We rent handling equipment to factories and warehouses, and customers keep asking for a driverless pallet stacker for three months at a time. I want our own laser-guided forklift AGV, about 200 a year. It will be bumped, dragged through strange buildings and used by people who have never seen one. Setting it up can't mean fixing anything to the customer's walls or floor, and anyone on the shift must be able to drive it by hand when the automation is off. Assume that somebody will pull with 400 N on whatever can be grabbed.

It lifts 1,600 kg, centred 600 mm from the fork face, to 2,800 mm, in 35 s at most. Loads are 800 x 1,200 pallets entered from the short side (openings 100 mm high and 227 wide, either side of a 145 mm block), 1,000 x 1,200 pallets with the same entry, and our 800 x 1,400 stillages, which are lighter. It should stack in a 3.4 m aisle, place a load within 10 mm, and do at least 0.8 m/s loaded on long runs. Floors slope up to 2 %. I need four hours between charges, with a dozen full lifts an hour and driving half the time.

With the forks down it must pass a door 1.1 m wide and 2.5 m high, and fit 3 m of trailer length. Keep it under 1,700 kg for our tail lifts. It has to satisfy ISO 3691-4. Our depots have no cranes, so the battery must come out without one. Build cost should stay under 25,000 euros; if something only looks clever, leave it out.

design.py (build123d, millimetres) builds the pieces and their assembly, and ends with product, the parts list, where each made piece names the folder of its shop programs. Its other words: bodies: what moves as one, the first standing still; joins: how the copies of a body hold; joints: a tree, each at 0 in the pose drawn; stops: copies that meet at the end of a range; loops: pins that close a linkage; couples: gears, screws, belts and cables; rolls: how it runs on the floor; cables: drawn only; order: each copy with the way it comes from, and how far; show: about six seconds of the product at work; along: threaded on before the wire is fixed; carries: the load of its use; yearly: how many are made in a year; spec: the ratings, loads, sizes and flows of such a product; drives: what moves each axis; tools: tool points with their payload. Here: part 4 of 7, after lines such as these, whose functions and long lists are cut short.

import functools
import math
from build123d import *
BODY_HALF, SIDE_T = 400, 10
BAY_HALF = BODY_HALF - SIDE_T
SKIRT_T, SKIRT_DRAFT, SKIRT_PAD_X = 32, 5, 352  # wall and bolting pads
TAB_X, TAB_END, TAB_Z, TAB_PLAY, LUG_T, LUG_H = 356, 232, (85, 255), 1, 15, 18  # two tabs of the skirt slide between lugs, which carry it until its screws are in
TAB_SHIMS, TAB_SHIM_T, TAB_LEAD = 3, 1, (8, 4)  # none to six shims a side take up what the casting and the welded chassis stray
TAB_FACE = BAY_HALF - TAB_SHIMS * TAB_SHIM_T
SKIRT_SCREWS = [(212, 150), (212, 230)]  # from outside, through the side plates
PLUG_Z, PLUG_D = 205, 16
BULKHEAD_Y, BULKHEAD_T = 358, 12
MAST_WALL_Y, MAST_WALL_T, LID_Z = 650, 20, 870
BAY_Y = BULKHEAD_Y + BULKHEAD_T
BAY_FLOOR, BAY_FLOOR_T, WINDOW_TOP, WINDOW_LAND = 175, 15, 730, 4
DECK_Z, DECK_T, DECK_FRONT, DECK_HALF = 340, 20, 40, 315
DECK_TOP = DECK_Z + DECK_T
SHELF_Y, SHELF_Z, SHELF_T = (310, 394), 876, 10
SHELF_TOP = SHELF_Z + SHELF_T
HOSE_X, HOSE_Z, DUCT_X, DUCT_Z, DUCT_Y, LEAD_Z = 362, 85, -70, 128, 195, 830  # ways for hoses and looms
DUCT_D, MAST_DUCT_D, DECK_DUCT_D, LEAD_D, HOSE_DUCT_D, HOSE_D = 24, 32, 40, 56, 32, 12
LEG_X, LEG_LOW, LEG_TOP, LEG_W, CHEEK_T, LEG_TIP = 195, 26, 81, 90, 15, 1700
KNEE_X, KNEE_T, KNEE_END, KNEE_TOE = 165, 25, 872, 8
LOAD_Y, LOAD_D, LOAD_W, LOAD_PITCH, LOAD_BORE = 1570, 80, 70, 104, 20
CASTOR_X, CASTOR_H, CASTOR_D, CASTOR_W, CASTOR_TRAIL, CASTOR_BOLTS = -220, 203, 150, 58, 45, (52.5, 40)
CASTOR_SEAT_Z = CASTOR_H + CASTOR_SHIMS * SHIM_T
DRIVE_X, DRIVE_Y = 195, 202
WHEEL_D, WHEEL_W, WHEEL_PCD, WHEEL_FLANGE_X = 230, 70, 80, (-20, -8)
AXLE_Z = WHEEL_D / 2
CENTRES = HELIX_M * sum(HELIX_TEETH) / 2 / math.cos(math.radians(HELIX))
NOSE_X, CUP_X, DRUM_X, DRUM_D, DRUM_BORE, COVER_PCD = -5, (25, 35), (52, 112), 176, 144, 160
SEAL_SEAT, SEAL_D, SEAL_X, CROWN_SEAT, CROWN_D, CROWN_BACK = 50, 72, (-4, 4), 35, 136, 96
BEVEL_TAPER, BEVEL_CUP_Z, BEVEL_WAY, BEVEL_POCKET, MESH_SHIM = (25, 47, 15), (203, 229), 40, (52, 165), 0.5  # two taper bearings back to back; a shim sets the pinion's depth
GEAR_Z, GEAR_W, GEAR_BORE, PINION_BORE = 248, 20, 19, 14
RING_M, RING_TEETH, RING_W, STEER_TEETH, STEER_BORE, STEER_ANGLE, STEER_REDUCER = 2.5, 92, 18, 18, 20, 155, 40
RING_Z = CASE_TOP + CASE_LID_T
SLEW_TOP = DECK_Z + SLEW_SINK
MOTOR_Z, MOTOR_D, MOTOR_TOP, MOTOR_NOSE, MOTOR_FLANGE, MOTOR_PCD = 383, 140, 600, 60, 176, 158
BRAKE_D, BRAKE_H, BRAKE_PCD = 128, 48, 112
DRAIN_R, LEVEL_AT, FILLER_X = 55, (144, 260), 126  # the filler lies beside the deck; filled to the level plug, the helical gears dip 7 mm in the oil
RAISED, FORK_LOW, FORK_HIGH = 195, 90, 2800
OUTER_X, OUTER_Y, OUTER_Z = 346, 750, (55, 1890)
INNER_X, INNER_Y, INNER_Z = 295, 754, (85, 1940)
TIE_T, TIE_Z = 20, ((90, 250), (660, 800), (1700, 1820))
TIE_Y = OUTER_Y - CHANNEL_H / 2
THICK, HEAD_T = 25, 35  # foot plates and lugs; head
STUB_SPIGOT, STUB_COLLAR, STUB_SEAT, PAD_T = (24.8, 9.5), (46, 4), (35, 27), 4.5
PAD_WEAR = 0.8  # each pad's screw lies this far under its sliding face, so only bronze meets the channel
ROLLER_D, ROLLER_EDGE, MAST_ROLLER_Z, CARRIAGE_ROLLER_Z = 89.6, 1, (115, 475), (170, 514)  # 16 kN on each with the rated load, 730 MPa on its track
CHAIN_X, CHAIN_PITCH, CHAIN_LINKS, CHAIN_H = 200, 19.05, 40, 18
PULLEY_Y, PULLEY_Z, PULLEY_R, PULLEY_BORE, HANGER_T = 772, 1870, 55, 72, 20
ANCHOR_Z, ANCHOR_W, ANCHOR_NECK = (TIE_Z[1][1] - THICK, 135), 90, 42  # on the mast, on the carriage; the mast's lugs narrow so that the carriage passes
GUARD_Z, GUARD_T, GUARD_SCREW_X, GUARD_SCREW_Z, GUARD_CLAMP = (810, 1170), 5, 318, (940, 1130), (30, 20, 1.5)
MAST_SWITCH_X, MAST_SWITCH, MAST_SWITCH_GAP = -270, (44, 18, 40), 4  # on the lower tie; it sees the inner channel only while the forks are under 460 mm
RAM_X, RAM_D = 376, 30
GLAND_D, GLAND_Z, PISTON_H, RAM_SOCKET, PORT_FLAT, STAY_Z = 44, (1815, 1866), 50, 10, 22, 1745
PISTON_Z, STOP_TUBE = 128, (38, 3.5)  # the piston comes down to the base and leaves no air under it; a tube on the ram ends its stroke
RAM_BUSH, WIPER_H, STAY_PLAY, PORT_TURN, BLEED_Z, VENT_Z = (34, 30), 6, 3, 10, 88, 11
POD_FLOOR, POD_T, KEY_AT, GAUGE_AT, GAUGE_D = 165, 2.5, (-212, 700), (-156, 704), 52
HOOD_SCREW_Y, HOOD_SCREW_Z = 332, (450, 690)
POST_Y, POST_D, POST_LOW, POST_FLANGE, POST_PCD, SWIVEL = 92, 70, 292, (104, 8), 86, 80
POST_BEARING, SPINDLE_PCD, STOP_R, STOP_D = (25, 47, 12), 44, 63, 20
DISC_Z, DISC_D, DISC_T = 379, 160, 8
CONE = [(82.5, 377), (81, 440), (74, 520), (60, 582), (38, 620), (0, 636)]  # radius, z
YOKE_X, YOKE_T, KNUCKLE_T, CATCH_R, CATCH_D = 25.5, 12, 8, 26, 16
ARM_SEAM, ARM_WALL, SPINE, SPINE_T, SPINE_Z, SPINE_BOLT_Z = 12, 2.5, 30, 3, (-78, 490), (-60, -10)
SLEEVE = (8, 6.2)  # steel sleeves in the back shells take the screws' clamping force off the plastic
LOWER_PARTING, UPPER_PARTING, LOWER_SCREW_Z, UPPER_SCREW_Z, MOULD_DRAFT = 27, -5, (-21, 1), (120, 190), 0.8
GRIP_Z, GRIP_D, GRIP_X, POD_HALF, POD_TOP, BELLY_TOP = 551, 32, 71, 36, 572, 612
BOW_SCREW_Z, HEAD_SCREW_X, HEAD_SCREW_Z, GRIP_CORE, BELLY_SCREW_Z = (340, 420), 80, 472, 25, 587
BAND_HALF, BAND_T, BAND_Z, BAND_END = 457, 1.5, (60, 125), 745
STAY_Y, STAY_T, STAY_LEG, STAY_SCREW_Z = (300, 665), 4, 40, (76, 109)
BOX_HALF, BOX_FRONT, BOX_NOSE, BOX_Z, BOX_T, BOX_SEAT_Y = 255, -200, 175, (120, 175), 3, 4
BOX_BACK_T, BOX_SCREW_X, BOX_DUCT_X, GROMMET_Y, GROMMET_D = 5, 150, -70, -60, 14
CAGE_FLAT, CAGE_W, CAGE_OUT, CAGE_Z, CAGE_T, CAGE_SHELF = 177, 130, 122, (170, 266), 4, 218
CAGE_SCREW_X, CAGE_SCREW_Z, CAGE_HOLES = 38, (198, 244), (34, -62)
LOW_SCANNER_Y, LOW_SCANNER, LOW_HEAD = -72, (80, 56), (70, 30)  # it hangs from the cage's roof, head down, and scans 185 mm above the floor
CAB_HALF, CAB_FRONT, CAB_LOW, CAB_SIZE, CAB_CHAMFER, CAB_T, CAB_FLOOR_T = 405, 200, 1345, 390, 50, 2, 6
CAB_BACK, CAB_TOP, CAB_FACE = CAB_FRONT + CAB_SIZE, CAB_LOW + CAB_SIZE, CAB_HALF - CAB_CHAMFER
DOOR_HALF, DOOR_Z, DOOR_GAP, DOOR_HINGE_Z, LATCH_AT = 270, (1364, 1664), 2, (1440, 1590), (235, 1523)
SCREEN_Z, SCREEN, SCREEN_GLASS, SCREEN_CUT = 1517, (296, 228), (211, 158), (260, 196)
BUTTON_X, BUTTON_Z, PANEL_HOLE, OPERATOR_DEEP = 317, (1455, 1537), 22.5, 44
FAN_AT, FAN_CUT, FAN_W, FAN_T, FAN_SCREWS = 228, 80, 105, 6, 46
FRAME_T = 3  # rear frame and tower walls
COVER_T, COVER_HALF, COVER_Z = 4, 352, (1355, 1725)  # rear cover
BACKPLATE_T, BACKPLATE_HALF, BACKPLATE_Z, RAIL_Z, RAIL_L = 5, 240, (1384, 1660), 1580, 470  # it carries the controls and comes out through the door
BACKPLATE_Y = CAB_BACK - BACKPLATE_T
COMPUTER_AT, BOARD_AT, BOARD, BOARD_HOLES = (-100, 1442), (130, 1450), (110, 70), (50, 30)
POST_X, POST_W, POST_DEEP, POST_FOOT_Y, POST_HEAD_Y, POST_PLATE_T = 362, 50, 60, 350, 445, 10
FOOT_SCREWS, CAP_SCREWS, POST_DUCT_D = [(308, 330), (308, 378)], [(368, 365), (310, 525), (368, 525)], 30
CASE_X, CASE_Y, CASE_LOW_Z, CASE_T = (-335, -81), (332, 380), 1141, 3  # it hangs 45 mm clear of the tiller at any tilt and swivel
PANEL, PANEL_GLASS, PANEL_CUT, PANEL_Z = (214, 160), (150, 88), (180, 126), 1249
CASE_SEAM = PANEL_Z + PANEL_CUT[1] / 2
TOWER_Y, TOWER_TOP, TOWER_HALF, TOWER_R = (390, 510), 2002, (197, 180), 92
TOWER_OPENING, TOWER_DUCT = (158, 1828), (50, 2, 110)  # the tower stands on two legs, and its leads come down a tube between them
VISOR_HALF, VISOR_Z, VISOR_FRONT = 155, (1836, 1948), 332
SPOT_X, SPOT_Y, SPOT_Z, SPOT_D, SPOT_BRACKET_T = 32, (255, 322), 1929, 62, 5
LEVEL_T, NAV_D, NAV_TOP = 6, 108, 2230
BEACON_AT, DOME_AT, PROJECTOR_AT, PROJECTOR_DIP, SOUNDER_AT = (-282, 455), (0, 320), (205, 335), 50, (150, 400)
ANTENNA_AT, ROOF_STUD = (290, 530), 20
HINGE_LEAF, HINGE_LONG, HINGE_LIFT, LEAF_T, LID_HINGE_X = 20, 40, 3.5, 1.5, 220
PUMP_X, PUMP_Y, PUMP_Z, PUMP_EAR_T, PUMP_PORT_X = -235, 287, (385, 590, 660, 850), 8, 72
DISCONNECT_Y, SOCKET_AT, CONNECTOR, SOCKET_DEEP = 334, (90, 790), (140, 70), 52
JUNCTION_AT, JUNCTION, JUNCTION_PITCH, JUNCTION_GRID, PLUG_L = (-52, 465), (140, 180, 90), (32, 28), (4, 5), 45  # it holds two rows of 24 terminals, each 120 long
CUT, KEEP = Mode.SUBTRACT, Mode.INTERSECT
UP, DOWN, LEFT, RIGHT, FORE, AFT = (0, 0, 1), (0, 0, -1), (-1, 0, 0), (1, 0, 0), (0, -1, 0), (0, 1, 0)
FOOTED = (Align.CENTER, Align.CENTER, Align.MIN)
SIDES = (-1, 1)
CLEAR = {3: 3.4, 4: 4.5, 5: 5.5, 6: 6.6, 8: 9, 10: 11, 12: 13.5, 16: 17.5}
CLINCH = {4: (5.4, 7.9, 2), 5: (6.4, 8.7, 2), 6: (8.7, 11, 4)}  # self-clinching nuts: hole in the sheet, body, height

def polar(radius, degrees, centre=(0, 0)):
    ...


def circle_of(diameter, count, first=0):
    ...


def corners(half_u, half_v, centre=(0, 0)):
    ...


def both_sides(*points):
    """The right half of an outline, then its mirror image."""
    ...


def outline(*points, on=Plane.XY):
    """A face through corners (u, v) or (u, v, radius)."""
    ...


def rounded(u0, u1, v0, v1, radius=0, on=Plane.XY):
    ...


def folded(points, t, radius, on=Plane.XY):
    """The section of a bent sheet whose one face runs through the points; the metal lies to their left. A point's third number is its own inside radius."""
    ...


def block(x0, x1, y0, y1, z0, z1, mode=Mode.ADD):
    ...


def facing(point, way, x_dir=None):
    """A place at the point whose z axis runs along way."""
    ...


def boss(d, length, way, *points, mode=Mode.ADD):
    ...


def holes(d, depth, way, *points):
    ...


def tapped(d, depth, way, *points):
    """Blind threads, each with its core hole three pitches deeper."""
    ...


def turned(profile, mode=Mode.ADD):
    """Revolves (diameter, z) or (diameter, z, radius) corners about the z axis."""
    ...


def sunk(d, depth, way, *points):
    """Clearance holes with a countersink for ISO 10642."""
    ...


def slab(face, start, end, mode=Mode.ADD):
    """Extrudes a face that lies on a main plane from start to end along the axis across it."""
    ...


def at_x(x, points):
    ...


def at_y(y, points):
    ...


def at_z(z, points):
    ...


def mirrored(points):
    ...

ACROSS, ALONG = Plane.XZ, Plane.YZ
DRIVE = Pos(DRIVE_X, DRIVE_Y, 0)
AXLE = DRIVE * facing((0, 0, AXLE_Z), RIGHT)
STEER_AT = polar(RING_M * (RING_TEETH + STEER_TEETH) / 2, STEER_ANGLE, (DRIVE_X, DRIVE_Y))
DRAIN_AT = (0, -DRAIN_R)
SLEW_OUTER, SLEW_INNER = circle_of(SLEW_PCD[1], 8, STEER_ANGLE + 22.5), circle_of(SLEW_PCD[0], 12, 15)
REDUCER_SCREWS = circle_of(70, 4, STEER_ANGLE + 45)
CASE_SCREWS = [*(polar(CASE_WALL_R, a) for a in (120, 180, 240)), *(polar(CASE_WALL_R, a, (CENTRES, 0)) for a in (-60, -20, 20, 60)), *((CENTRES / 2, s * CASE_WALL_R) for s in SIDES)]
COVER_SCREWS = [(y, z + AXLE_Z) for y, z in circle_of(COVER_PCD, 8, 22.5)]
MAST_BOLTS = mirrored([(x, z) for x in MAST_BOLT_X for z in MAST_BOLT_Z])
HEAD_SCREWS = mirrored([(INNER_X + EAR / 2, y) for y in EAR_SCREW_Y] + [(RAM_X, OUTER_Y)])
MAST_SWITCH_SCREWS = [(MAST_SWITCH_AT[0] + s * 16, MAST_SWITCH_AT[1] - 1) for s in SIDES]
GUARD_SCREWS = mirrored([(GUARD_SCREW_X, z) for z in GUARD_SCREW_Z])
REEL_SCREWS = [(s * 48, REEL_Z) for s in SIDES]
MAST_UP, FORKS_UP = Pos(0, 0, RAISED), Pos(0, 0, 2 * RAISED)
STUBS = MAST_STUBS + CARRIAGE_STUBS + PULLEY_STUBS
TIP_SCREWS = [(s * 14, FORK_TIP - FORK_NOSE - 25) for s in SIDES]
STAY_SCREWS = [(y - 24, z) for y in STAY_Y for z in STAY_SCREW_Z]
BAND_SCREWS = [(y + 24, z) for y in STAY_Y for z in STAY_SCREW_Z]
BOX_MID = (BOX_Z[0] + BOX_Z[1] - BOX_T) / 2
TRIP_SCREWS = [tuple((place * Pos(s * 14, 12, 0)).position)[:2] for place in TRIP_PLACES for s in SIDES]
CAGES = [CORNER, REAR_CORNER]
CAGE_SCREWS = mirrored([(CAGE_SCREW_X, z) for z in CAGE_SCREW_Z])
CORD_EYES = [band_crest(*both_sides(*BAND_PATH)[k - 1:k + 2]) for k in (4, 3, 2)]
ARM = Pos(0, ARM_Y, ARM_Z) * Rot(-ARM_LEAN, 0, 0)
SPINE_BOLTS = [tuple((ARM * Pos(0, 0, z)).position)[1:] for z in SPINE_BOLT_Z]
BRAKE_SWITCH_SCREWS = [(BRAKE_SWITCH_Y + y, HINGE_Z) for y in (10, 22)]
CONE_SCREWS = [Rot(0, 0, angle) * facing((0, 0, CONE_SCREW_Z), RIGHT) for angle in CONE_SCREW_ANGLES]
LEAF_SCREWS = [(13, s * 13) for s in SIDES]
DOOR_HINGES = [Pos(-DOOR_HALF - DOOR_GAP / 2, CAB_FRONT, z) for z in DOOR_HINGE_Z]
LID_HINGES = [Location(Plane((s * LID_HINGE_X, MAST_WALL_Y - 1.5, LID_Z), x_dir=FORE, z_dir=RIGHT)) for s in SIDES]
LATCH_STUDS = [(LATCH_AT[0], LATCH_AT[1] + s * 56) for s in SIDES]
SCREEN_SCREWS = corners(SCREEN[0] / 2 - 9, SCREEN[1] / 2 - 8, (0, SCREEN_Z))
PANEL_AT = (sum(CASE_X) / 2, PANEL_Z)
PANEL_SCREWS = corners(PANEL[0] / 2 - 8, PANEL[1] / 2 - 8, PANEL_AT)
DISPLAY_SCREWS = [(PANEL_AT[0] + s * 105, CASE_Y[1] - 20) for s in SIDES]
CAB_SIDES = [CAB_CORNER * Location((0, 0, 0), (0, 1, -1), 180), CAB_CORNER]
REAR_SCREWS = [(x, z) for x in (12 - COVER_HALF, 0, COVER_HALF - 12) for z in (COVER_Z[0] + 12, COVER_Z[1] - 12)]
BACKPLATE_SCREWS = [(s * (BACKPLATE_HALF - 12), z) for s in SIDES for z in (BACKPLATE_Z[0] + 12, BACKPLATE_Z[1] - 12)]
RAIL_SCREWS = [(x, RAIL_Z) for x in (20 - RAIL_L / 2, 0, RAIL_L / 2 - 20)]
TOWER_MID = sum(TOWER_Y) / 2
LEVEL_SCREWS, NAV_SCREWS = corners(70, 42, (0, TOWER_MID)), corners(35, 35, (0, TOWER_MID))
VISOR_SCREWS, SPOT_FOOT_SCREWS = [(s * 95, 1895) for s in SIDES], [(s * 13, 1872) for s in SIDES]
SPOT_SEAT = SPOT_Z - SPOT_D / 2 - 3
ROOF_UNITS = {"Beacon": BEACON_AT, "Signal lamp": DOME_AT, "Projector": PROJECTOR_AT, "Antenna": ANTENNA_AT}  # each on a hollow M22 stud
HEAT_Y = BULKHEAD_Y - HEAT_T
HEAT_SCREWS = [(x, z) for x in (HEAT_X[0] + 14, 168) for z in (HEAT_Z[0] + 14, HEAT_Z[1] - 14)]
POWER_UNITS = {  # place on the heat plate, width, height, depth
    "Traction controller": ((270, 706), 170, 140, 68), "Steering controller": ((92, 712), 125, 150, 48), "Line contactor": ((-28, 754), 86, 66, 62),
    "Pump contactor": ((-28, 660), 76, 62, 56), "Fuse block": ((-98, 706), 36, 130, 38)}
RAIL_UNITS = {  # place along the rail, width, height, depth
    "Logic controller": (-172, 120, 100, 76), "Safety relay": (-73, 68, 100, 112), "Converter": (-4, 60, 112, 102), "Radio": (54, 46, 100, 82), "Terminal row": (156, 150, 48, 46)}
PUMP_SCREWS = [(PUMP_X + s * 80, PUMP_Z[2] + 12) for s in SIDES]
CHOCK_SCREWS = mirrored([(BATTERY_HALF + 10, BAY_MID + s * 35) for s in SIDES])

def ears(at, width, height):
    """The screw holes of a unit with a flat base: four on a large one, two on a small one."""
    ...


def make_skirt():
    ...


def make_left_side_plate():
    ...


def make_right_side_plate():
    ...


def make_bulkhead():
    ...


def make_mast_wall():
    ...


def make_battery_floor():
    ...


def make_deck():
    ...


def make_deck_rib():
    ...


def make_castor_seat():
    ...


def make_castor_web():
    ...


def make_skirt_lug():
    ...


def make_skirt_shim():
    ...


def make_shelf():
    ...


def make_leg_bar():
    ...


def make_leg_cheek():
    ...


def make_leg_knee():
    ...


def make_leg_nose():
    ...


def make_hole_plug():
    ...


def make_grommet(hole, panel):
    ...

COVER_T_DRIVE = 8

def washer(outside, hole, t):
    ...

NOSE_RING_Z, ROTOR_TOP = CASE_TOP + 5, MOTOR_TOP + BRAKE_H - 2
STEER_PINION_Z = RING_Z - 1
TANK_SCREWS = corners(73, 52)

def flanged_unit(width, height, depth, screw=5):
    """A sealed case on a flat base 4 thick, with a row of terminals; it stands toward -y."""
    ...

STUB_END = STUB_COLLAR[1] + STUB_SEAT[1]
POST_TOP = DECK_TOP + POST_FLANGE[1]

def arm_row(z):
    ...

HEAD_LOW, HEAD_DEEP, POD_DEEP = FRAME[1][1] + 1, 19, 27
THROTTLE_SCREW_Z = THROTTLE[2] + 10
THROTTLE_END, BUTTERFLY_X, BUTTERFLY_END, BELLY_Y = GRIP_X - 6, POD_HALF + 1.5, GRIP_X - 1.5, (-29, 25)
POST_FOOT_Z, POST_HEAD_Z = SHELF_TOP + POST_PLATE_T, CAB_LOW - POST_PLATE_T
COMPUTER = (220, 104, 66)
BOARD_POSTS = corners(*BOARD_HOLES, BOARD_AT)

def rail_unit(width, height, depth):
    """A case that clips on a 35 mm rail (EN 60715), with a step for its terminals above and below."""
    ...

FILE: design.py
def make_door_stop():
    with BuildPart() as plate:
        slab(outline((DOOR_HALF - 25, 0), (DOOR_HALF + 25, 0), (DOOR_HALF + 25, 15, 8), (DOOR_HALF - 25, 45, 5)), 0, CAB_FLOOR_T)
    return plate.part


def display_case(bezel, glass, cut, screws, keys):
    """A panel display: the back of its bezel lies on y = 0."""
    with BuildPart() as unit:
        slab(rounded(-bezel[0] / 2, bezel[0] / 2, -bezel[1] / 2, bezel[1] / 2, 5, on=ACROSS), -10, 0)
        chamfer(unit.edges().group_by(Axis.Y)[0], 2)
        block(1 - cut[0] / 2, cut[0] / 2 - 1, 0, 42, 1 - cut[1] / 2, cut[1] / 2 - 1)
        block(-glass[0] / 2 - 1.2, glass[0] / 2 + 1.2, -10, -7, -glass[1] / 2 - 1.2, glass[1] / 2 + 1.2, CUT)
        holes(4, 7, FORE, *at_y(0, screws))
        if keys:
            boss(10, 1, FORE, *[(glass[0] / 2 + 22, -10, 52 - 14 * k) for k in range(7)])
        else:
            slab(rounded(11 - bezel[0] / 2, bezel[0] / 2 - 11, 11 - bezel[1] / 2, bezel[1] / 2 - 11, 2, on=ACROSS), -10, -9, CUT)  # its front foil lies in a raised rim
    return unit.part


def display_glass(glass):
    with BuildPart() as pane:
        block(-glass[0] / 2, glass[0] / 2, -9, -7, -glass[1] / 2, glass[1] / 2)
    return pane.part


SCREEN_HOLES = [(x, z - SCREEN_Z) for x, z in SCREEN_SCREWS]
PANEL_HOLES = [(x - PANEL_AT[0], z - PANEL_Z) for x, z in PANEL_SCREWS]


def display_tray(end):
    """The front, the sides and one end of the display's housing, from that end to the seam."""
    (left, right), (front, back), bend = CASE_X, CASE_Y, 2 * CASE_T
    path = [(back, end), (front, end), (front, CASE_SEAM)]
    slab(folded(path if end > CASE_SEAM else path[::-1], CASE_T, CASE_T, on=ALONG), left + bend, right - bend)
    slab(folded([(left, back), (left, front), (right, front), (right, back)], CASE_T, CASE_T), *sorted((CASE_SEAM, end + math.copysign(bend, CASE_SEAM - end))))
    holes(CLEAR[4], CASE_T, AFT, *at_y(front, PANEL_SCREWS))


def make_display_case():
    half = PANEL_CUT[0] / 2
    with BuildPart() as tray:
        display_tray(CASE_LOW_Z)
        slab(rounded(PANEL_AT[0] - half, PANEL_AT[0] + half, CASE_SEAM - PANEL_CUT[1], CAB_LOW, 1.5, on=ACROSS), CASE_Y[0], CASE_Y[0] + CASE_T, CUT)
        holes(14, CASE_T, UP, *at_z(CASE_LOW_Z, DISPLAY_SCREWS))  # for the driver
    return tray.part


def make_display_cap():
    with BuildPart() as cap:
        display_tray(CAB_LOW)
        holes(CLEAR[5], CASE_T, DOWN, *at_z(CAB_LOW, DISPLAY_SCREWS))
    return cap.part


def hinge_leaf(side, knuckles):
    half = HINGE_LONG / 2
    block(side * 3.2, side * HINGE_LEAF, -LEAF_T, 0, -half, half)
    for low, high in knuckles:
        boss(6, high - low, UP, (0, -HINGE_LIFT, low))
        block(0, side * 4, -LEAF_T, 0, low, high)
    holes(CLEAR[4], LEAF_T, FORE, *[(side * x, 0, z) for x, z in LEAF_SCREWS])


def make_fixed_leaf():
    half = HINGE_LONG / 2
    with BuildPart() as leaf:
        hinge_leaf(-1, [(-half, -8), (8, half)])
        boss(3, HINGE_LONG, UP, (0, -HINGE_LIFT, -half))
        for s in SIDES:
            block(-2, HINGE_LIFT, -11, -HINGE_LIFT, s * 17, s * half)  # stops at a right angle
    return leaf.part


def make_moving_leaf():
    with BuildPart() as leaf:
        hinge_leaf(1, [(-7.9, 7.9)])
        holes(3.1, 16, UP, (0, -HINGE_LIFT, -8))
        for s in SIDES:
            block(0, 8, -2, 0, s * 16.9, s * HINGE_LONG, CUT)  # room for the stops
    return leaf.part


LATCH_AXIS_Z = -31


def make_latch_body():
    with BuildPart() as body:
        slab(rounded(-15, 15, -46, 46, 15, on=ACROSS), -6, 14)
        fillet(body.edges().group_by(Axis.Y)[0], 3)
        slab(rounded(-12, 12, -63, 63, 6, on=ACROSS), CAB_T, CAB_T + 3)
        slab(rounded(-9, 9, -12, 38, 9, on=ACROSS), -6, -2, CUT)  # finger dish
        holes(18.2, 4, AFT, (0, -6, LATCH_AXIS_Z))
        holes(10.1, 20, AFT, (0, -6, LATCH_AXIS_Z))
        holes(CLEAR[3], 3, AFT, *[(0, CAB_T, z - LATCH_AT[1]) for x, z in LATCH_STUDS])
    return body.part


def make_latch_cam():
    reach = DOOR_HALF + DOOR_GAP - LATCH_AT[0]
    with BuildPart() as cam:
        boss(18, 7, FORE, (0, -2.1, 0))
        boss(10, 20, AFT, (0, -2.1, 0))
        slab(outline((-9, 14.1), (reach - 4, 14.1), (reach - 1, CAB_T + 0.1), (reach + 9, CAB_T + 0.1), (reach + 9, CAB_T + 3.6), (reach + 2, CAB_T + 3.6), (reach - 1, 17.9), (-9, 17.9)), -8, 8)
    return cam.part


def operator(head):
    """A control for a 22 mm panel hole (IEC 60947-5-1), with its terminals at the back; the panel's face is z = 0."""
    turned([(0, -OPERATOR_DEEP), (20, -OPERATOR_DEEP), (20, -20), (22, -20), (22, 0), *head])


def make_push_button():
    with BuildPart() as button:
        operator([(30, 0), (30, 9, 1), (25, 9), (24, 12, 1), (0, 13)])
    return button.part


def make_stop_button():
    with BuildPart() as button:
        operator([(30, 0), (30, 10), (22, 10), (22, 18), (41, 20), (41, 31, 5), (0, 34)])
    return button.part


def make_selector():
    with BuildPart() as switch:
        operator([(30, 0), (30, 9, 1), (0, 9)])
        slab(rounded(-4, 4, -14, 14, 3), 9, 24)
    return switch.part


def make_key_switch():
    with BuildPart() as switch:
        operator([(29, 0), (27, 9, 2), (0, 9)])
        slab(outline((-4, 8), (4, 8), (11, 20, 4), (11, 36, 6), (-11, 36, 6), (-11, 20, 4), on=ALONG), -1.2, 1.2)  # key
    return switch.part


def make_sounder():
    with BuildPart() as sounder:
        operator([(44, 0), (44, 16, 3), (10, 16), (10, 12), (0, 12)])
    return sounder.part


def make_panel_nut():
    with BuildPart() as nut:
        slab(hexagon(27), -6, 0)
        holes(22, 6, DOWN, (0, 0, 0))
    return nut.part


def make_battery_gauge():
    with BuildPart() as gauge:
        turned([(0, -34), (GAUGE_D, -34), (GAUGE_D, 0), (GAUGE_D + 6, 0), (GAUGE_D + 4, 6, 1.5), (GAUGE_D - 4, 6), (GAUGE_D - 6, 3), (0, 3)])
    return gauge.part


def make_gauge_nut():
    return washer(GAUGE_D + 10, GAUGE_D, 8)


def make_filter_fan():
    half = FAN_W / 2
    with BuildPart() as fan:
        slab(rounded(-half, half, -half, half, 4), 0, FAN_T)
        slab(rounded(1 - FAN_CUT / 2, FAN_CUT / 2 - 1, 1 - FAN_CUT / 2, FAN_CUT / 2 - 1, 4), -32, 0)
        holes(72, 30, UP, (0, 0, -32))
        boss(30, 22, DOWN, (0, 0, -2))
        with GridLocations(0, 9, 1, 8):
            Box(70, 5, 20, mode=CUT)  # louvres
        holes(CLEAR[4], FAN_T, UP, *at_z(0, corners(FAN_SCREWS, FAN_SCREWS)))
    return fan.part


def tower_path():
    return [(TOWER_HALF[0], CAB_TOP), (TOWER_HALF[1], TOWER_TOP), (-TOWER_HALF[1], TOWER_TOP), (-TOWER_HALF[0], CAB_TOP)]

def make_tower_arch():
    foot = [(x + math.copysign(0.01, x), z + 0.15) for x, z in tower_path()[::3]]
    with BuildPart() as arch:
        slab(folded([foot[0], *tower_path()[1:3], foot[1]], CAB_T, TOWER_R, on=ACROSS), *TOWER_Y)
        holes(CLINCH[5][0], CAB_T, DOWN, *at_z(TOWER_TOP, LEVEL_SCREWS))
        holes(20, CAB_T, DOWN, (0, TOWER_MID, TOWER_TOP))
    return arch.part


def tower_wall():
    slab(outline(*both_sides((TOWER_HALF[0] - CAB_T - 0.05, CAB_TOP), (TOWER_HALF[1] - CAB_T + 0.07, TOWER_TOP - CAB_T, TOWER_R)), on=ACROSS), 0, FRAME_T)
    slab(rounded(-TOWER_OPENING[0], TOWER_OPENING[0], CAB_LOW, TOWER_OPENING[1], 8, on=ACROSS), 0, FRAME_T, CUT)


def make_tower_front():
    with BuildPart() as wall:
        tower_wall()
        holes(CLINCH[5][0], FRAME_T, AFT, *at_y(0, VISOR_SCREWS + SPOT_FOOT_SCREWS))
        holes(GROMMET_D, FRAME_T, AFT, (0, 0, SPOT_Z - 10))
    return wall.part


def make_tower_back():
    with BuildPart() as wall:
        tower_wall()
    return wall.part


def make_tower_duct():
    d, wall, length = TOWER_DUCT
    return washer(d, d - 2 * wall, length)


def visor_body(wall):
    """The visor's outside, with a well for each screw, or with a wall the room inside."""
    (low, top), front, back = (VISOR_Z[0] + wall, VISOR_Z[1] - wall), VISOR_FRONT + wall, TOWER_Y[0]
    with BuildPart() as body:
        extrude(outline(*both_sides((VISOR_HALF - wall, low, 5 - wall), (VISOR_HALF - 10 - wall, top, 62 - wall)), on=ACROSS.offset(-back)), back - front, taper=MOULD_DRAFT)
        slab(outline((back, low - 5), (front, low - 5), (front, VISOR_Z[0] + 12 - wall / 2, 4), (front + 10, VISOR_Z[0] + 20 - wall, 4), (front + 28, top, 14 - wall), (back, top + 1), on=ALONG), -VISOR_HALF, VISOR_HALF, KEEP)
        with Locations(*[facing(p, FORE) for p in at_y(back - ARM_WALL + wall, VISOR_SCREWS)]):
            Cone(5 + wall, 6 + wall, 60, align=FOOTED, mode=CUT)
    return body.part


def make_visor():
    back = TOWER_Y[0]
    with BuildPart() as visor:
        add(visor_body(0))
        add(visor_body(ARM_WALL), mode=CUT)
        holes(CLEAR[5], ARM_WALL, FORE, *at_y(back, VISOR_SCREWS))
        slab(rounded(-27, 27, VISOR_Z[0] + 24, SPOT_Z + 2, 4, on=ACROSS), VISOR_FRONT, back, CUT)  # the lamp bracket comes through here
    return visor.part


def make_spot_bracket():
    neck = SPOT_Y[1] + 4
    with BuildPart() as bracket:
        slab(folded([(TOWER_Y[0], SPOT_FOOT_SCREWS[0][1] - 11), (TOWER_Y[0], SPOT_SEAT), (neck, SPOT_SEAT)], SPOT_BRACKET_T, 1.5 * SPOT_BRACKET_T, on=ALONG), -25, 25)
        slab(outline(*both_sides((SPOT_X + 16, SPOT_Y[0] + 18, 8), (SPOT_X + 16, neck - 18, 8), (25, neck))), SPOT_SEAT - SPOT_BRACKET_T, SPOT_SEAT)
        holes(CLEAR[5], SPOT_BRACKET_T, FORE, *at_y(TOWER_Y[0], SPOT_FOOT_SCREWS))
        holes(CLEAR[6], SPOT_BRACKET_T, DOWN, *[(s * SPOT_X, sum(SPOT_Y) / 2, SPOT_SEAT) for s in SIDES])
    return bracket.part


SPOT_L = SPOT_Y[1] - SPOT_Y[0]


def make_spot_lamp():
    with BuildPart() as lamp:
        turned([(0, 0), (SPOT_D - 20, 0), (SPOT_D, 22, 20), (SPOT_D, SPOT_L), (SPOT_D - 6, SPOT_L), (SPOT_D - 6, SPOT_L - 4), (0, SPOT_L - 4)])
        block(-10, 10, SPOT_SEAT - SPOT_Z, -20, SPOT_L / 2 - 12, SPOT_L / 2 + 12)
        tapped(6, 13, AFT, (0, SPOT_SEAT - SPOT_Z, SPOT_L / 2))
    return lamp.part


def make_spot_lens():
    with BuildPart() as lens:
        turned([(0, SPOT_L - 4), (SPOT_D - 6, SPOT_L - 4), (SPOT_D - 6, SPOT_L), (SPOT_D / 2, SPOT_L + 5, 30), (0, SPOT_L + 5)])
    return lens.part


def make_levelling_plate():
    with BuildPart() as plate:  # shims under its four screws level the scanner's beam
        slab(rounded(-82, 82, TOWER_Y[0] + 3, TOWER_Y[1] - 3, 8), 0, LEVEL_T)
        holes(CLEAR[5], LEVEL_T, UP, *at_z(0, LEVEL_SCREWS))
        sunk(5, LEVEL_T, UP, *at_z(0, NAV_SCREWS))
        holes(20, LEVEL_T, UP, (0, TOWER_MID, 0))
    return plate.part


NAV_H = NAV_TOP - TOWER_TOP - LEVEL_T
NAV_HOLES = [(x, y - TOWER_MID) for x, y in NAV_SCREWS]


def make_navigation_scanner():
    with BuildPart() as scanner:
        slab(rounded(-NAV_D / 2, NAV_D / 2, -NAV_D / 2, NAV_D / 2, 24), 0, NAV_H - 78)
        fillet(scanner.edges().group_by(Axis.Z)[-1], 4)
        tapped(5, 9, UP, *at_z(0, NAV_HOLES))
    return scanner.part


def make_navigation_head():
    with BuildPart() as head:
        turned([(0, NAV_H - 78), (NAV_D - 12, NAV_H - 78), (NAV_D - 12, NAV_H - 70), (NAV_D + 2, NAV_H - 68), (NAV_D + 2, NAV_H, 16), (0, NAV_H)])
    return head.part


def roof_stud():
    """A hollow M22 stud under a unit on the roof; its lead comes down through it."""
    boss(22, ROOF_STUD, DOWN, (0, 0, 0))
    holes(12, ROOF_STUD, DOWN, (0, 0, 0))


def make_antenna():
    with BuildPart() as antenna:
        turned([(0, 0), (48, 0), (48, 8), (36, 55, 10), (0, 55)])
        roof_stud()
    return antenna.part


def make_beacon_base():
    with BuildPart() as base:
        turned([(0, 0), (94, 0), (92, 52, 3), (0, 52)])
        roof_stud()
    return base.part


def make_beacon_lens():
    with BuildPart() as lens:
        turned([(82, 52), (88, 52), (84, 160, 12), (0, 160), (0, 157), (78, 157, 9)])
    return lens.part


def make_signal_lamp():
    with BuildPart() as lamp:
        turned([(0, 0), (58, 0), (58, 20), (54, 20), (52, 52, 14), (0, 52)])
        roof_stud()
    return lamp.part


PROJECTOR_PIVOT = (-10, -35, 138)


def make_projector_base():
    with BuildPart() as base:
        slab(rounded(-56, 56, -55, 55, 5), 0, 36)
        slab(rounded(PROJECTOR_PIVOT[1] - 12, PROJECTOR_PIVOT[1] + 12, 30, PROJECTOR_PIVOT[2] + 14, 12, on=ALONG), 20, 24)  # upright
        roof_stud()
    return base.part


def make_projector_barrel():
    with BuildPart() as barrel:
        turned([(0, -110), (56, -110, 4), (56, -10), (60, -10), (60, 10), (46, 16), (46, 70), (50, 70), (50, 86), (42, 86), (42, 82), (0, 82)])
        with PolarLocations(28, 12, 15):
            block(-3, 3, -1.5, 1.5, -110, -20, CUT)  # cooling grooves
    return barrel.part


# ---------------------------------------------------------------- standard parts

SOCKET = {3: 2.5, 4: 3, 5: 4, 6: 5, 8: 6, 10: 8, 12: 10, 16: 14}
CAP = {3: 5.5, 4: 7, 5: 8.5, 6: 10, 8: 13, 10: 16, 12: 18}
BUTTON = {3: 5.7, 4: 7.6, 5: 9.5, 6: 10.5, 8: 14}
HEXAGON = {3: (5.5, 2, 2.4), 8: (13, 5.3, 6.8), 10: (16, 6.4, 8.4), 12: (18, 7.5, 10.8), 16: (24, 10, 14.8)}  # across flats, height of a head, height of a nut


def hexagon(flats):
    return outline(*circle_of(flats / math.cos(math.pi / 6), 6))


@functools.cache
def make_screw(standard, d, length):
    tip = [(0, -length), (0.85 * d, -length), (d, 0.075 * d - length)]
    with BuildPart() as screw:
        if standard == "ISO4762":
            turned([*tip, (d, 0), (CAP[d], 0), (CAP[d], 0.9 * d), (CAP[d] - 0.2 * d, d), (0, d)])
            slab(hexagon(SOCKET[d]), 0.45 * d, d, CUT)
        elif standard == "ISO7380":
            turned([*tip, (d, 0), (BUTTON[d], 0), (BUTTON[d], 0.1 * d), (1.25 * d, 0.55 * d, 0.6 * d), (0, 0.55 * d)])
            slab(hexagon(0.62 * d), 0.2 * d, d, CUT)
        elif standard == "ISO10642":
            turned([*tip, (d, -0.62 * d), (2.24 * d, 0), (0, 0)])
            slab(hexagon(0.62 * d), -0.36 * d, 0, CUT)
        else:
            turned([*tip, (d, 0), (0, 0)])
            slab(hexagon(HEXAGON[d][0]), 0, HEXAGON[d][1])
    return screw.part


def make_nut(d):
    with BuildPart() as nut:
        slab(hexagon(HEXAGON[d][0]), 0, HEXAGON[d][2])
        holes(d, HEXAGON[d][2], UP, (0, 0, 0))
    return nut.part


def make_lock_nut():
    with BuildPart() as nut:
        add(make_nut(8))
        turned([(8, 6.8), (12.2, 6.8), (10.4, 9.2), (8, 9.2)])  # nylon collar
    return nut.part


def make_clinch_nut(d):
    shank, body, height = CLINCH[d]
    with BuildPart() as nut:
        turned([(d, -0.9), (shank, -0.9), (shank, 0), (body, 0), (body, height), (d, height)])
    return nut.part


def make_stud(d, length):
    with BuildPart() as stud:
        turned([(0, 0), (d, 0), (d, length - 0.12 * d), (0.76 * d, length), (0, length)])
    return stud.part


def make_insert():
    with BuildPart() as insert:
        turned([(6, -10), (7, -10), (7, 0), (6, 0)])
    return insert.part


def make_dowel(d, length):
    with BuildPart() as dowel:
        boss(d, length, UP, (0, 0, 0))
        chamfer(dowel.edges().filter_by(GeomType.CIRCLE), 0.1 * d)
    return dowel.part


# ---------------------------------------------------------------- fasteners and assembly

def heads(way, points, frame=Location()):
    return [frame * facing(p, way) for p in points]


def both_ways(x, points, frame=Location()):
    """Places on the two faces at -x and x, each looking outward."""
    return [frame * facing((s * x, *p), (s, 0, 0)) for s in SIDES for p in points]


def leaf_heads(hinges, side):
    return [hinge * facing((side * x, -LEAF_T, z), FORE) for hinge in hinges for x, z in LEAF_SCREWS]


HALF_TURN, FLIPPED = Rot(0, 0, 180), Rot(0, 180, 0)
CASTOR = Pos(CASTOR_X, DRIVE_Y, CASTOR_H)
BEVEL = DRIVE * Pos(CENTRES, 0, 0)
STEERING = Pos(*STEER_AT, 0) * Rot(0, 0, (STEER_ANGLE + 180 + (180 + STEER_ANGLE * RING_TEETH) / STEER_TEETH) % (360 / STEER_TEETH))
TAPERS = [DRIVE * facing((x, 0, AXLE_Z), way) for x, way in zip(CUP_X, (LEFT, RIGHT))]
BEVEL_TAPERS = [BEVEL * facing((0, 0, z), way) for z, way in zip(BEVEL_CUP_Z, (DOWN, UP))]
OIL_PLUGS = [AXLE * Pos(*DRAIN_AT, DRUM_X[1] + COVER_T_DRIVE), DRIVE * facing((LEVEL_AT[0], 0, LEVEL_AT[1]), RIGHT)]  # drain and level
POST = Pos(0, POST_Y, 0)
POST_BEARINGS = [POST * Pos(0, 0, z) for z in (POST_LOW, POST_TOP - POST_BEARING[2])]
END_WASHERS = [BEVEL * Pos(0, 0, GEAR_Z + GEAR_W), facing((*STEER_AT, STEER_PINION_Z), DOWN), facing((0, POST_Y, POST_LOW), DOWN)]
MAGNET_SCREWS = [END_WASHERS[2] * Pos(0, 0, 4), DRIVE * Pos(0, 0, ROTOR_TOP)]  # for the tiller's angle sensor and the motor's encoder
LOAD_AXLES = [(s * LEG_X, LOAD_Y + t * LOAD_PITCH / 2, LOAD_D / 2) for s in SIDES for t in SIDES]
RAMS = [Pos(s * RAM_X, OUTER_Y, 0) for s in SIDES]
RAM_PLATES = [RAMS[0] * HALF_TURN, RAMS[1]]
RAM_BASES = [ram * Rot(0, 0, -s * PORT_TURN) for ram, s in zip(RAMS, SIDES)]  # each port looks at the middle of the gap between channel and side plate
UNIONS = [base * facing((0, -PORT_FLAT, HOSE_Z), FORE) for base in RAM_BASES]
MAST_ANCHORS = [Pos(s * CHAIN_X, PULLEY_Y - PULLEY_R, ANCHOR_Z[0]) for s in SIDES]
CARRIAGE_ANCHORS = [FORKS_UP * Pos(s * CHAIN_X, PULLEY_Y + PULLEY_R, ANCHOR_Z[1]) for s in SIDES]
FORKS = [FORKS_UP * Pos(s * LEG_X, 0, 0) for s in SIDES]
LOW_SCANNERS = [cage * Pos(0, LOW_SCANNER_Y, CAGE_Z[1] - CAGE_T) for cage in CAGES]
SEATED = Pos(0, 0, STUB_COLLAR[1])
FANS = [side * facing((CAB_HALF, FAN_AT, -FAN_AT), RIGHT) for side in CAB_SIDES]
OPERATORS = [facing((s * BUTTON_X, CAB_FRONT, z), FORE) for s in SIDES for z in BUTTON_Z]  # stop, mode, reset, start
KEY, GAUGE = (facing((x, POD_FLOOR, z), FORE) for x, z in (KEY_AT, GAUGE_AT))
SOUNDER = facing((*SOUNDER_AT, CAB_LOW), DOWN)
PANEL_NUTS = [*(place * Pos(0, 0, -CAB_T) for place in OPERATORS), SOUNDER * Pos(0, 0, -CAB_FLOOR_T), KEY * Pos(0, 0, -POD_T), *(Pos(*at, CAB_TOP - CAB_T) for at in ROOF_UNITS.values())]
SPOTS = [facing((s * SPOT_X, SPOT_Y[1], SPOT_Z), FORE) for s in SIDES]
BEAM = (0, *polar(1, 180 + PROJECTOR_DIP))
LATCH = Pos(LATCH_AT[0], CAB_FRONT, LATCH_AT[1])
BOARD_Y = CAB_BACK - 10
FACET = [facing((s * (CAB_FACE + CAB_CHAMFER / 3), CAB_FRONT + 2 * CAB_CHAMFER / 3, CAB_TOP - 2 * CAB_CHAMFER / 3), (s, -1, 1), (1, s, 0)) * Pos(s * 0.56, -0.33, 0) for s in SIDES]
HINGES = DOOR_HINGES + LID_HINGES
SOCKET_PLACE = Pos(SOCKET_AT[0], BAY_Y, SOCKET_AT[1]) * HALF_TURN
GROMMETS = {  # hole, wall, places
    "Grommet": (GROMMET_D, BOX_T, [facing((10 - BOX_HALF, GROMMET_Y, BOX_MID), LEFT), facing((0, TOWER_Y[0], SPOT_Z - 10), FORE)]),
    "Floor grommet": (GROMMET_D, CAB_FLOOR_T, heads(DOWN, [(0, SOUNDER_AT[1], CAB_LOW)])),
    "Post grommet": (POST_DUCT_D, CAB_FLOOR_T + POST_PLATE_T, heads(UP, at_z(CAB_LOW + CAB_FLOOR_T, mirrored([(POST_X, POST_HEAD_Y)])))),
    "Duct grommet": (MAST_DUCT_D, BULKHEAD_T, heads(FORE, [(DUCT_X, BULKHEAD_Y, DUCT_Z)])),
    "Hose grommet": (HOSE_DUCT_D, BULKHEAD_T, heads(FORE, at_y(BULKHEAD_Y, mirrored([(HOSE_X, HOSE_Z)])))),
    "Lead grommet": (LEAD_D, BULKHEAD_T, heads(AFT, [(DUCT_X, BAY_Y, LEAD_Z)])),
    "Deck grommet": (DECK_DUCT_D, DECK_T, heads(UP, [(DUCT_X, DUCT_Y, DECK_TOP)])),
    "Mast grommet": (MAST_DUCT_D, MAST_WALL_T + TIE_T, heads(AFT, [(DUCT_X, TIE_Y, DUCT_Z)])),
    "Skirt grommet": (DUCT_D, SKIRT_T, heads(FORE, [(BOX_DUCT_X, BOX_SEAT_Y - BOX_BACK_T, BOX_MID)])),
}

CAP_HEAD, BUTTON_HEAD, SUNK_HEAD, HEXAGON_HEAD = "ISO4762", "ISO7380", "ISO10642", "ISO4017"
SCREWS = {  # standard, thread, length, where the heads lie; all that go into metal are set with threadlocker
    "Skirt bolt": (SUNK_HEAD, 10, 30, both_ways(BODY_HALF, SKIRT_SCREWS)),
    "Castor bolt": (HEXAGON_HEAD, 10, 25, heads(DOWN, at_z(-8, corners(*CASTOR_BOLTS)), CASTOR)),
    "Chock screw": (CAP_HEAD, 8, 40, heads(UP, at_z(BAY_FLOOR + 25, CHOCK_SCREWS))),
    "Lid hinge screw": (BUTTON_HEAD, 4, 8, leaf_heads(LID_HINGES, -1)),
    "Lid leaf screw": (BUTTON_HEAD, 4, 6, leaf_heads(LID_HINGES, 1)),
    "Stay screw": (BUTTON_HEAD, 8, 12, both_ways(BODY_HALF + STAY_T, STAY_SCREWS)),
    "Band screw": (BUTTON_HEAD, 6, 10, both_ways(BAND_HALF, BAND_SCREWS)),
    "Cord eye screw": (BUTTON_HEAD, 5, 8, CORD_EYES),
    "Box screw": (CAP_HEAD, 8, 16, heads(FORE, at_y(BOX_SEAT_Y - BOX_BACK_T, mirrored([(BOX_SCREW_X, BOX_MID)])))),
    "Bumper switch screw": (BUTTON_HEAD, 4, 10, heads(UP, at_z(BOX_Z[1], TRIP_SCREWS))),
    "Cage screw": (BUTTON_HEAD, 8, 16, [place for cage in CAGES for place in heads(FORE, at_y(-CAGE_T, CAGE_SCREWS), cage)]),
    "Low scanner screw": (BUTTON_HEAD, 5, 12, [place for cage in CAGES for place in heads(UP, at_z(CAGE_Z[1], mirrored([CAGE_HOLES])), cage)]),
    "Hood screw": (BUTTON_HEAD, 6, 20, both_ways(BODY_HALF, [(HOOD_SCREW_Y, z) for z in HOOD_SCREW_Z])),
    "Wheel bolt": (HEXAGON_HEAD, 12, 25, heads(DOWN, at_z(3 - WHEEL_W / 2, circle_of(WHEEL_PCD, 5)), AXLE)),
    "Crown bolt": (HEXAGON_HEAD, 12, 25, [AXLE * Pos(0, 0, CROWN_BACK + 4)]),
    "End bolt": (HEXAGON_HEAD, 8, 20, [place * Pos(0, 0, 4) for place in END_WASHERS[:2]]),
    "Case cover screw": (CAP_HEAD, 6, 20, heads(RIGHT, at_x(DRUM_X[1] + COVER_T_DRIVE, COVER_SCREWS), DRIVE)),
    "Case lid screw": (SUNK_HEAD, 6, 25, heads(UP, at_z(RING_Z, CASE_SCREWS), DRIVE)),
    "Ring gear screw": (CAP_HEAD, 8, 50, heads(UP, at_z(SLEW_TOP - 9, SLEW_INNER[::2]), DRIVE)),
    "Adaptor screw": (SUNK_HEAD, 8, 100, heads(UP, at_z(MOTOR_Z, SLEW_INNER[1::2]), DRIVE)),
    "Slewing ring screw": (SUNK_HEAD, 10, 40, heads(UP, at_z(DECK_TOP, SLEW_OUTER), DRIVE)),
    "Motor screw": (CAP_HEAD, 8, 25, heads(UP, at_z(MOTOR_Z + 12, circle_of(MOTOR_PCD, 4, 45)), DRIVE)),
    "Brake screw": (CAP_HEAD, 6, 60, heads(UP, at_z(MOTOR_TOP + BRAKE_H, circle_of(BRAKE_PCD, 3, 90)), DRIVE)),
    "Encoder screw": (CAP_HEAD, 4, 10, heads(UP, [(s * 36, 0, MOTOR_TOP + BRAKE_H + 4) for s in SIDES], DRIVE)),
    "Reducer screw": (CAP_HEAD, 6, 30, heads(DOWN, at_z(DECK_Z, REDUCER_SCREWS), Pos(*STEER_AT, 0))),
    "Pump screw": (CAP_HEAD, 10, 20, heads(FORE, at_y(BULKHEAD_Y - PUMP_EAR_T, PUMP_SCREWS))),
    "Tank screw": (CAP_HEAD, 6, 20, heads(UP, at_z(PUMP_Z[1] + 8, TANK_SCREWS), Pos(PUMP_X, PUMP_Y, 0))),
    "Heat plate screw": (CAP_HEAD, 6, 20, heads(FORE, at_y(HEAT_Y, HEAT_SCREWS))),
    "Controller screw": (CAP_HEAD, 5, 10, heads(FORE, at_y(HEAT_Y - 4, [p for at, width, height, depth in POWER_UNITS.values() for p in ears(at, width, height)]))),
    "Socket screw": (CAP_HEAD, 6, 12, heads(AFT, at_y(BAY_Y + 4, ears(SOCKET_AT, *CONNECTOR)))),
    "Junction box screw": (CAP_HEAD, 6, 12, heads(FORE, at_y(BULKHEAD_Y - 4, ears(JUNCTION_AT, *JUNCTION[:2])))),
    "Disconnect screw": (SUNK_HEAD, 5, 16, heads(UP, [(s * 28, DISCONNECT_Y, SHELF_TOP) for s in SIDES])),
    "Mast screw": (SUNK_HEAD, 12, 40, heads(FORE, at_y(MAST_WALL_Y, MAST_BOLTS))),
    "Cylinder screw": (SUNK_HEAD, 12, 40, [ram * facing((0, 0, OUTER_Z[0] - THICK), DOWN) for ram in RAMS]),
    "Piston screw": (CAP_HEAD, 12, 65, [MAST_UP * ram * facing((0, 0, PISTON_Z - 4), DOWN) for ram in RAMS]),
    "Mast head screw": (SUNK_HEAD, 12, 50, heads(UP, at_z(INNER_Z[1] + HEAD_T, HEAD_SCREWS), MAST_UP)),
    "Pad screw": (SUNK_HEAD, 6, 16, [stub * Pos(0, 0, STUB_END + PAD_T - PAD_WEAR) for stub in STUBS]),
    "Guard screw": (BUTTON_HEAD, 5, 12, heads(FORE, at_y(TIE_Y - GUARD_T - GUARD_CLAMP[2], GUARD_SCREWS))),
    "Mast switch screw": (CAP_HEAD, 5, 50, heads(UP, at_z(TIE_Z[0][1] + MAST_SWITCH[2], MAST_SWITCH_SCREWS))),
    "Reel screw": (CAP_HEAD, 5, 12, heads(AFT, at_y(TIE_Y + 4, REEL_SCREWS))),
    "Tip sensor screw": (SUNK_HEAD, 4, 12, [place for fork in FORKS for place in heads(UP, at_z(FORK_LOW, TIP_SCREWS), fork)]),
    "Post screw": (SUNK_HEAD, 6, 20, heads(UP, at_z(POST_TOP, circle_of(POST_PCD, 4, 45)), POST)),
    "Angle sensor screw": (CAP_HEAD, 4, 12, heads(DOWN, at_z(POST_LOW - 4, circle_of(59, 2)), POST)),
    "Disc screw": (SUNK_HEAD, 6, 16, heads(UP, at_z(DISC_Z + DISC_T, circle_of(SPINDLE_PCD, 4, 45)), POST)),
    "Brake switch screw": (BUTTON_HEAD, 3, 20, heads(RIGHT, at_x(YOKE_X + YOKE_T, BRAKE_SWITCH_SCREWS))),
    "Foot cover screw": (BUTTON_HEAD, 4, 10, [POST * place * Pos(0, 0, CONE[0][0] - 0.1) for place in CONE_SCREWS]),
    "Arm screw": (CAP_HEAD, 8, 60, heads(RIGHT, at_x(SPINE / 2 + KNUCKLE_T, SPINE_BOLTS))),
    "Lower cover screw": (BUTTON_HEAD, 6, 40, heads(AFT, [(0, SPINE / 2, z) for z in LOWER_SCREW_Z], ARM)),
    "Upper cover screw": (BUTTON_HEAD, 6, 45, heads(AFT, [(0, arm_row(z)[2], z) for z in UPPER_SCREW_Z], ARM)),
    "Tiller head screw": (BUTTON_HEAD, 6, 50, heads(AFT, [(0, POD_DEEP, HEAD_SCREW_Z)], ARM)),
    "Head back screw": (BUTTON_HEAD, 6, 30, heads(AFT, [(s * HEAD_SCREW_X, HEAD_DEEP, HEAD_SCREW_Z - 3) for s in SIDES], ARM)),
    "Bow screw": (BUTTON_HEAD, 6, 12, heads(AFT, [(0, SPINE_T - SPINE / 2, z) for z in BOW_SCREW_Z], ARM)),
    "Throttle screw": (BUTTON_HEAD, 4, 16, heads(AFT, [(0, POD_DEEP, THROTTLE_SCREW_Z)], ARM)),
    "Butterfly screw": (SUNK_HEAD, 3, 10, both_ways(BUTTERFLY_END, [(0, GRIP_Z)], ARM)),
    "Belly button screw": (SUNK_HEAD, 4, 30, heads(AFT, [(0, BELLY_Y[1], BELLY_SCREW_Z)], ARM)),
    "Post foot bolt": (HEXAGON_HEAD, 10, 20, heads(UP, at_z(POST_FOOT_Z, mirrored(FOOT_SCREWS)))),
    "Post cap screw": (CAP_HEAD, 6, 16, heads(DOWN, at_z(POST_HEAD_Z, mirrored(CAP_SCREWS)))),
    "Rear cover screw": (BUTTON_HEAD, 5, 10, heads(AFT, at_y(CAB_BACK + COVER_T, REAR_SCREWS))),
    "Backplate screw": (CAP_HEAD, 5, 10, heads(FORE, at_y(BACKPLATE_Y, BACKPLATE_SCREWS))),
    "Rail screw": (BUTTON_HEAD, 4, 5, heads(FORE, at_y(BACKPLATE_Y - 1, RAIL_SCREWS))),
    "Computer screw": (CAP_HEAD, 4, 8, heads(FORE, at_y(BACKPLATE_Y - 4, ears(COMPUTER_AT, *COMPUTER[:2])))),
    "Board screw": (BUTTON_HEAD, 3, 6, heads(FORE, at_y(BOARD_Y - 1.6, BOARD_POSTS))),
    "Screen screw": (BUTTON_HEAD, 4, 10, heads(AFT, at_y(CAB_FRONT + CAB_T, SCREEN_SCREWS))),
    "Door hinge screw": (BUTTON_HEAD, 4, 6, leaf_heads(DOOR_HINGES, -1)),
    "Door leaf screw": (BUTTON_HEAD, 4, 6, leaf_heads(DOOR_HINGES, 1)),
    "Fan screw": (BUTTON_HEAD, 4, 10, [fan * Pos(x, y, FAN_T) for fan in FANS for x, y in corners(FAN_SCREWS, FAN_SCREWS)]),
    "Visor screw": (CAP_HEAD, 5, 8, heads(FORE, at_y(TOWER_Y[0] - ARM_WALL, VISOR_SCREWS))),
    "Spot bracket screw": (BUTTON_HEAD, 5, 12, heads(FORE, at_y(TOWER_Y[0] - SPOT_BRACKET_T, SPOT_FOOT_SCREWS))),
    "Spot screw": (BUTTON_HEAD, 6, 16, heads(DOWN, [(s * SPOT_X, sum(SPOT_Y) / 2, SPOT_SEAT - SPOT_BRACKET_T) for s in SIDES])),
    "Levelling screw": (CAP_HEAD, 5, 12, heads(UP, at_z(TOWER_TOP + LEVEL_T, LEVEL_SCREWS))),
    "Scanner screw": (SUNK_HEAD, 5, 12, heads(DOWN, at_z(TOWER_TOP, NAV_SCREWS))),
    "Panel screw": (BUTTON_HEAD, 4, 8, heads(AFT, at_y(CASE_Y[0] + CASE_T, PANEL_SCREWS))),
    "Display case screw": (BUTTON_HEAD, 5, 10, heads(DOWN, at_z(CAB_LOW - CASE_T, DISPLAY_SCREWS))),
}

CLINCHED = {  # screws that go into self-clinching nuts: how far the nut lies under the head, and the sheets that hold them
    "Lid leaf screw": (LEAF_T + CAB_T, ["Battery lid-1"]), "Door hinge screw": (LEAF_T + CAB_T, ["Cabinet front-1"]), "Door leaf screw": (LEAF_T + CAB_T, ["Door-1"]),
    "Fan screw": (FAN_T + CAB_T, ["Cabinet side-1", "Cabinet side-2"]), "Rear cover screw": (COVER_T + FRAME_T, ["Rear frame-1"]), "Levelling screw": (LEVEL_T + CAB_T, ["Tower arch-1"]),
    "Visor screw": (ARM_WALL + FRAME_T, ["Tower front-1"]), "Spot bracket screw": (SPOT_BRACKET_T + FRAME_T, ["Tower front-1"]), "Band screw": (BAND_T + STAY_T, [f"Bumper stay-{k + 1}" for k in range(4)]),
}
CLINCH_NUTS = {d: [] for d in CLINCH}  # by thread: place and sheet
for name, (under, sheets) in CLINCHED.items():
    standard, d, length, places = SCREWS[name]
    CLINCH_NUTS[d] += [(place * Pos(0, 0, -under) * FLIPPED, sheets[k * len(sheets) // len(places)]) for k, place in enumerate(places)]


def clinch_nuts(d):
    return [place * make_clinch_nut(d) for place, sheet in CLINCH_NUTS[d]]

def screws(name):
    standard, d, length, places = SCREWS[name]
    return [place * make_screw(standard, d, length) for place in places]


SLEEVED = {"Upper cover screw": 6, "Tiller head screw": POD_DEEP - SPINE // 2, "Head back screw": HEAD_DEEP}  # the length of each one's sleeve


def sleeves(name):
    return [place * Pos(0, 0, -SLEEVED[name]) * washer(*SLEEVE, SLEEVED[name]) for place in SCREWS[name][3]]


def grommets(name):
    hole, wall, places = GROMMETS[name]
    return copies(make_grommet(hole, wall), places)


def power_unit(name):
    (x, z), *sizes = POWER_UNITS[name]
    return Pos(x, HEAT_Y, z) * flanged_unit(*sizes)


def on_rail(name):
    x, *sizes = RAIL_UNITS[name]
    return Pos(x, BACKPLATE_Y, RAIL_Z) * rail_unit(*sizes)


def copies(piece, places):
    return [place * piece for place in places]


MAST_ROLLER, PULLEY_BEARING = (STUB_SEAT[0], ROLLER_D, STUB_SEAT[1]), (STUB_SEAT[0], PULLEY_BORE, STUB_SEAT[1])

if __name__ == "__main__":
    assembly = Compound(children=[
        Pos(0, BULKHEAD_Y, 0) * make_bulkhead(),  # Bulkhead-1
        Pos(0, MAST_WALL_Y, 0) * make_mast_wall(),  # Mast wall-1
        Pos(-BODY_HALF, 0, 0) * make_left_side_plate(),  # Left side plate-1
        Pos(BAY_HALF, 0, 0) * make_right_side_plate(),  # Right side plate-1
        Pos(0, 0, BAY_FLOOR) * make_battery_floor(),  # Battery floor-1
        Pos(0, 0, DECK_Z) * make_deck(),  # Deck-1
        Location() * make_deck_rib(),  # Deck rib-1
        Pos(CASTOR_X, DRIVE_Y, CASTOR_SEAT_Z) * make_castor_seat(),  # Castor seat-1
        *copies(make_castor_web(), [Pos(CASTOR_X + s * 70, DRIVE_Y, 0) for s in SIDES]),  # Castor web
        *copies(make_skirt_lug(), [Pos(s * (BAY_HALF - LUG_T / 2), 0, z) * turn for s in SIDES for z, turn in ((TAB_Z[0] - TAB_PLAY, FLIPPED), (TAB_Z[1] + TAB_PLAY, Location()))]),  # Skirt lug
        Pos(0, 0, SHELF_Z) * make_shelf(),  # Shelf-1
        *copies(make_leg_bar(), [Pos(s * LEG_X, BAY_Y, LEG_LOW) for s in SIDES]),  # Leg bar
        *copies(make_leg_cheek(), [Pos(s * LEG_X + t * (LEG_W + CHEEK_T) / 2, 0, 0) for s in SIDES for t in SIDES]),  # Leg cheek
        *copies(make_leg_nose(), [Pos(s * LEG_X, LEG_TIP - 25, LEG_LOW) for s in SIDES]),  # Leg nose
        *copies(make_leg_knee(), [Pos(s * KNEE_X, 0, 0) for s in SIDES]),  # Leg knee
        Location() * make_skirt(),  # Skirt-1
        facing((0, 0, PLUG_Z), FORE) * make_hole_plug(),  # Hole plug-1
        *copies(make_skirt_shim(), [Pos(s * (TAB_FACE + (k + 0.5) * TAB_SHIM_T), 0, 0) for k in range(TAB_SHIMS) for s in SIDES]),  # Skirt shim
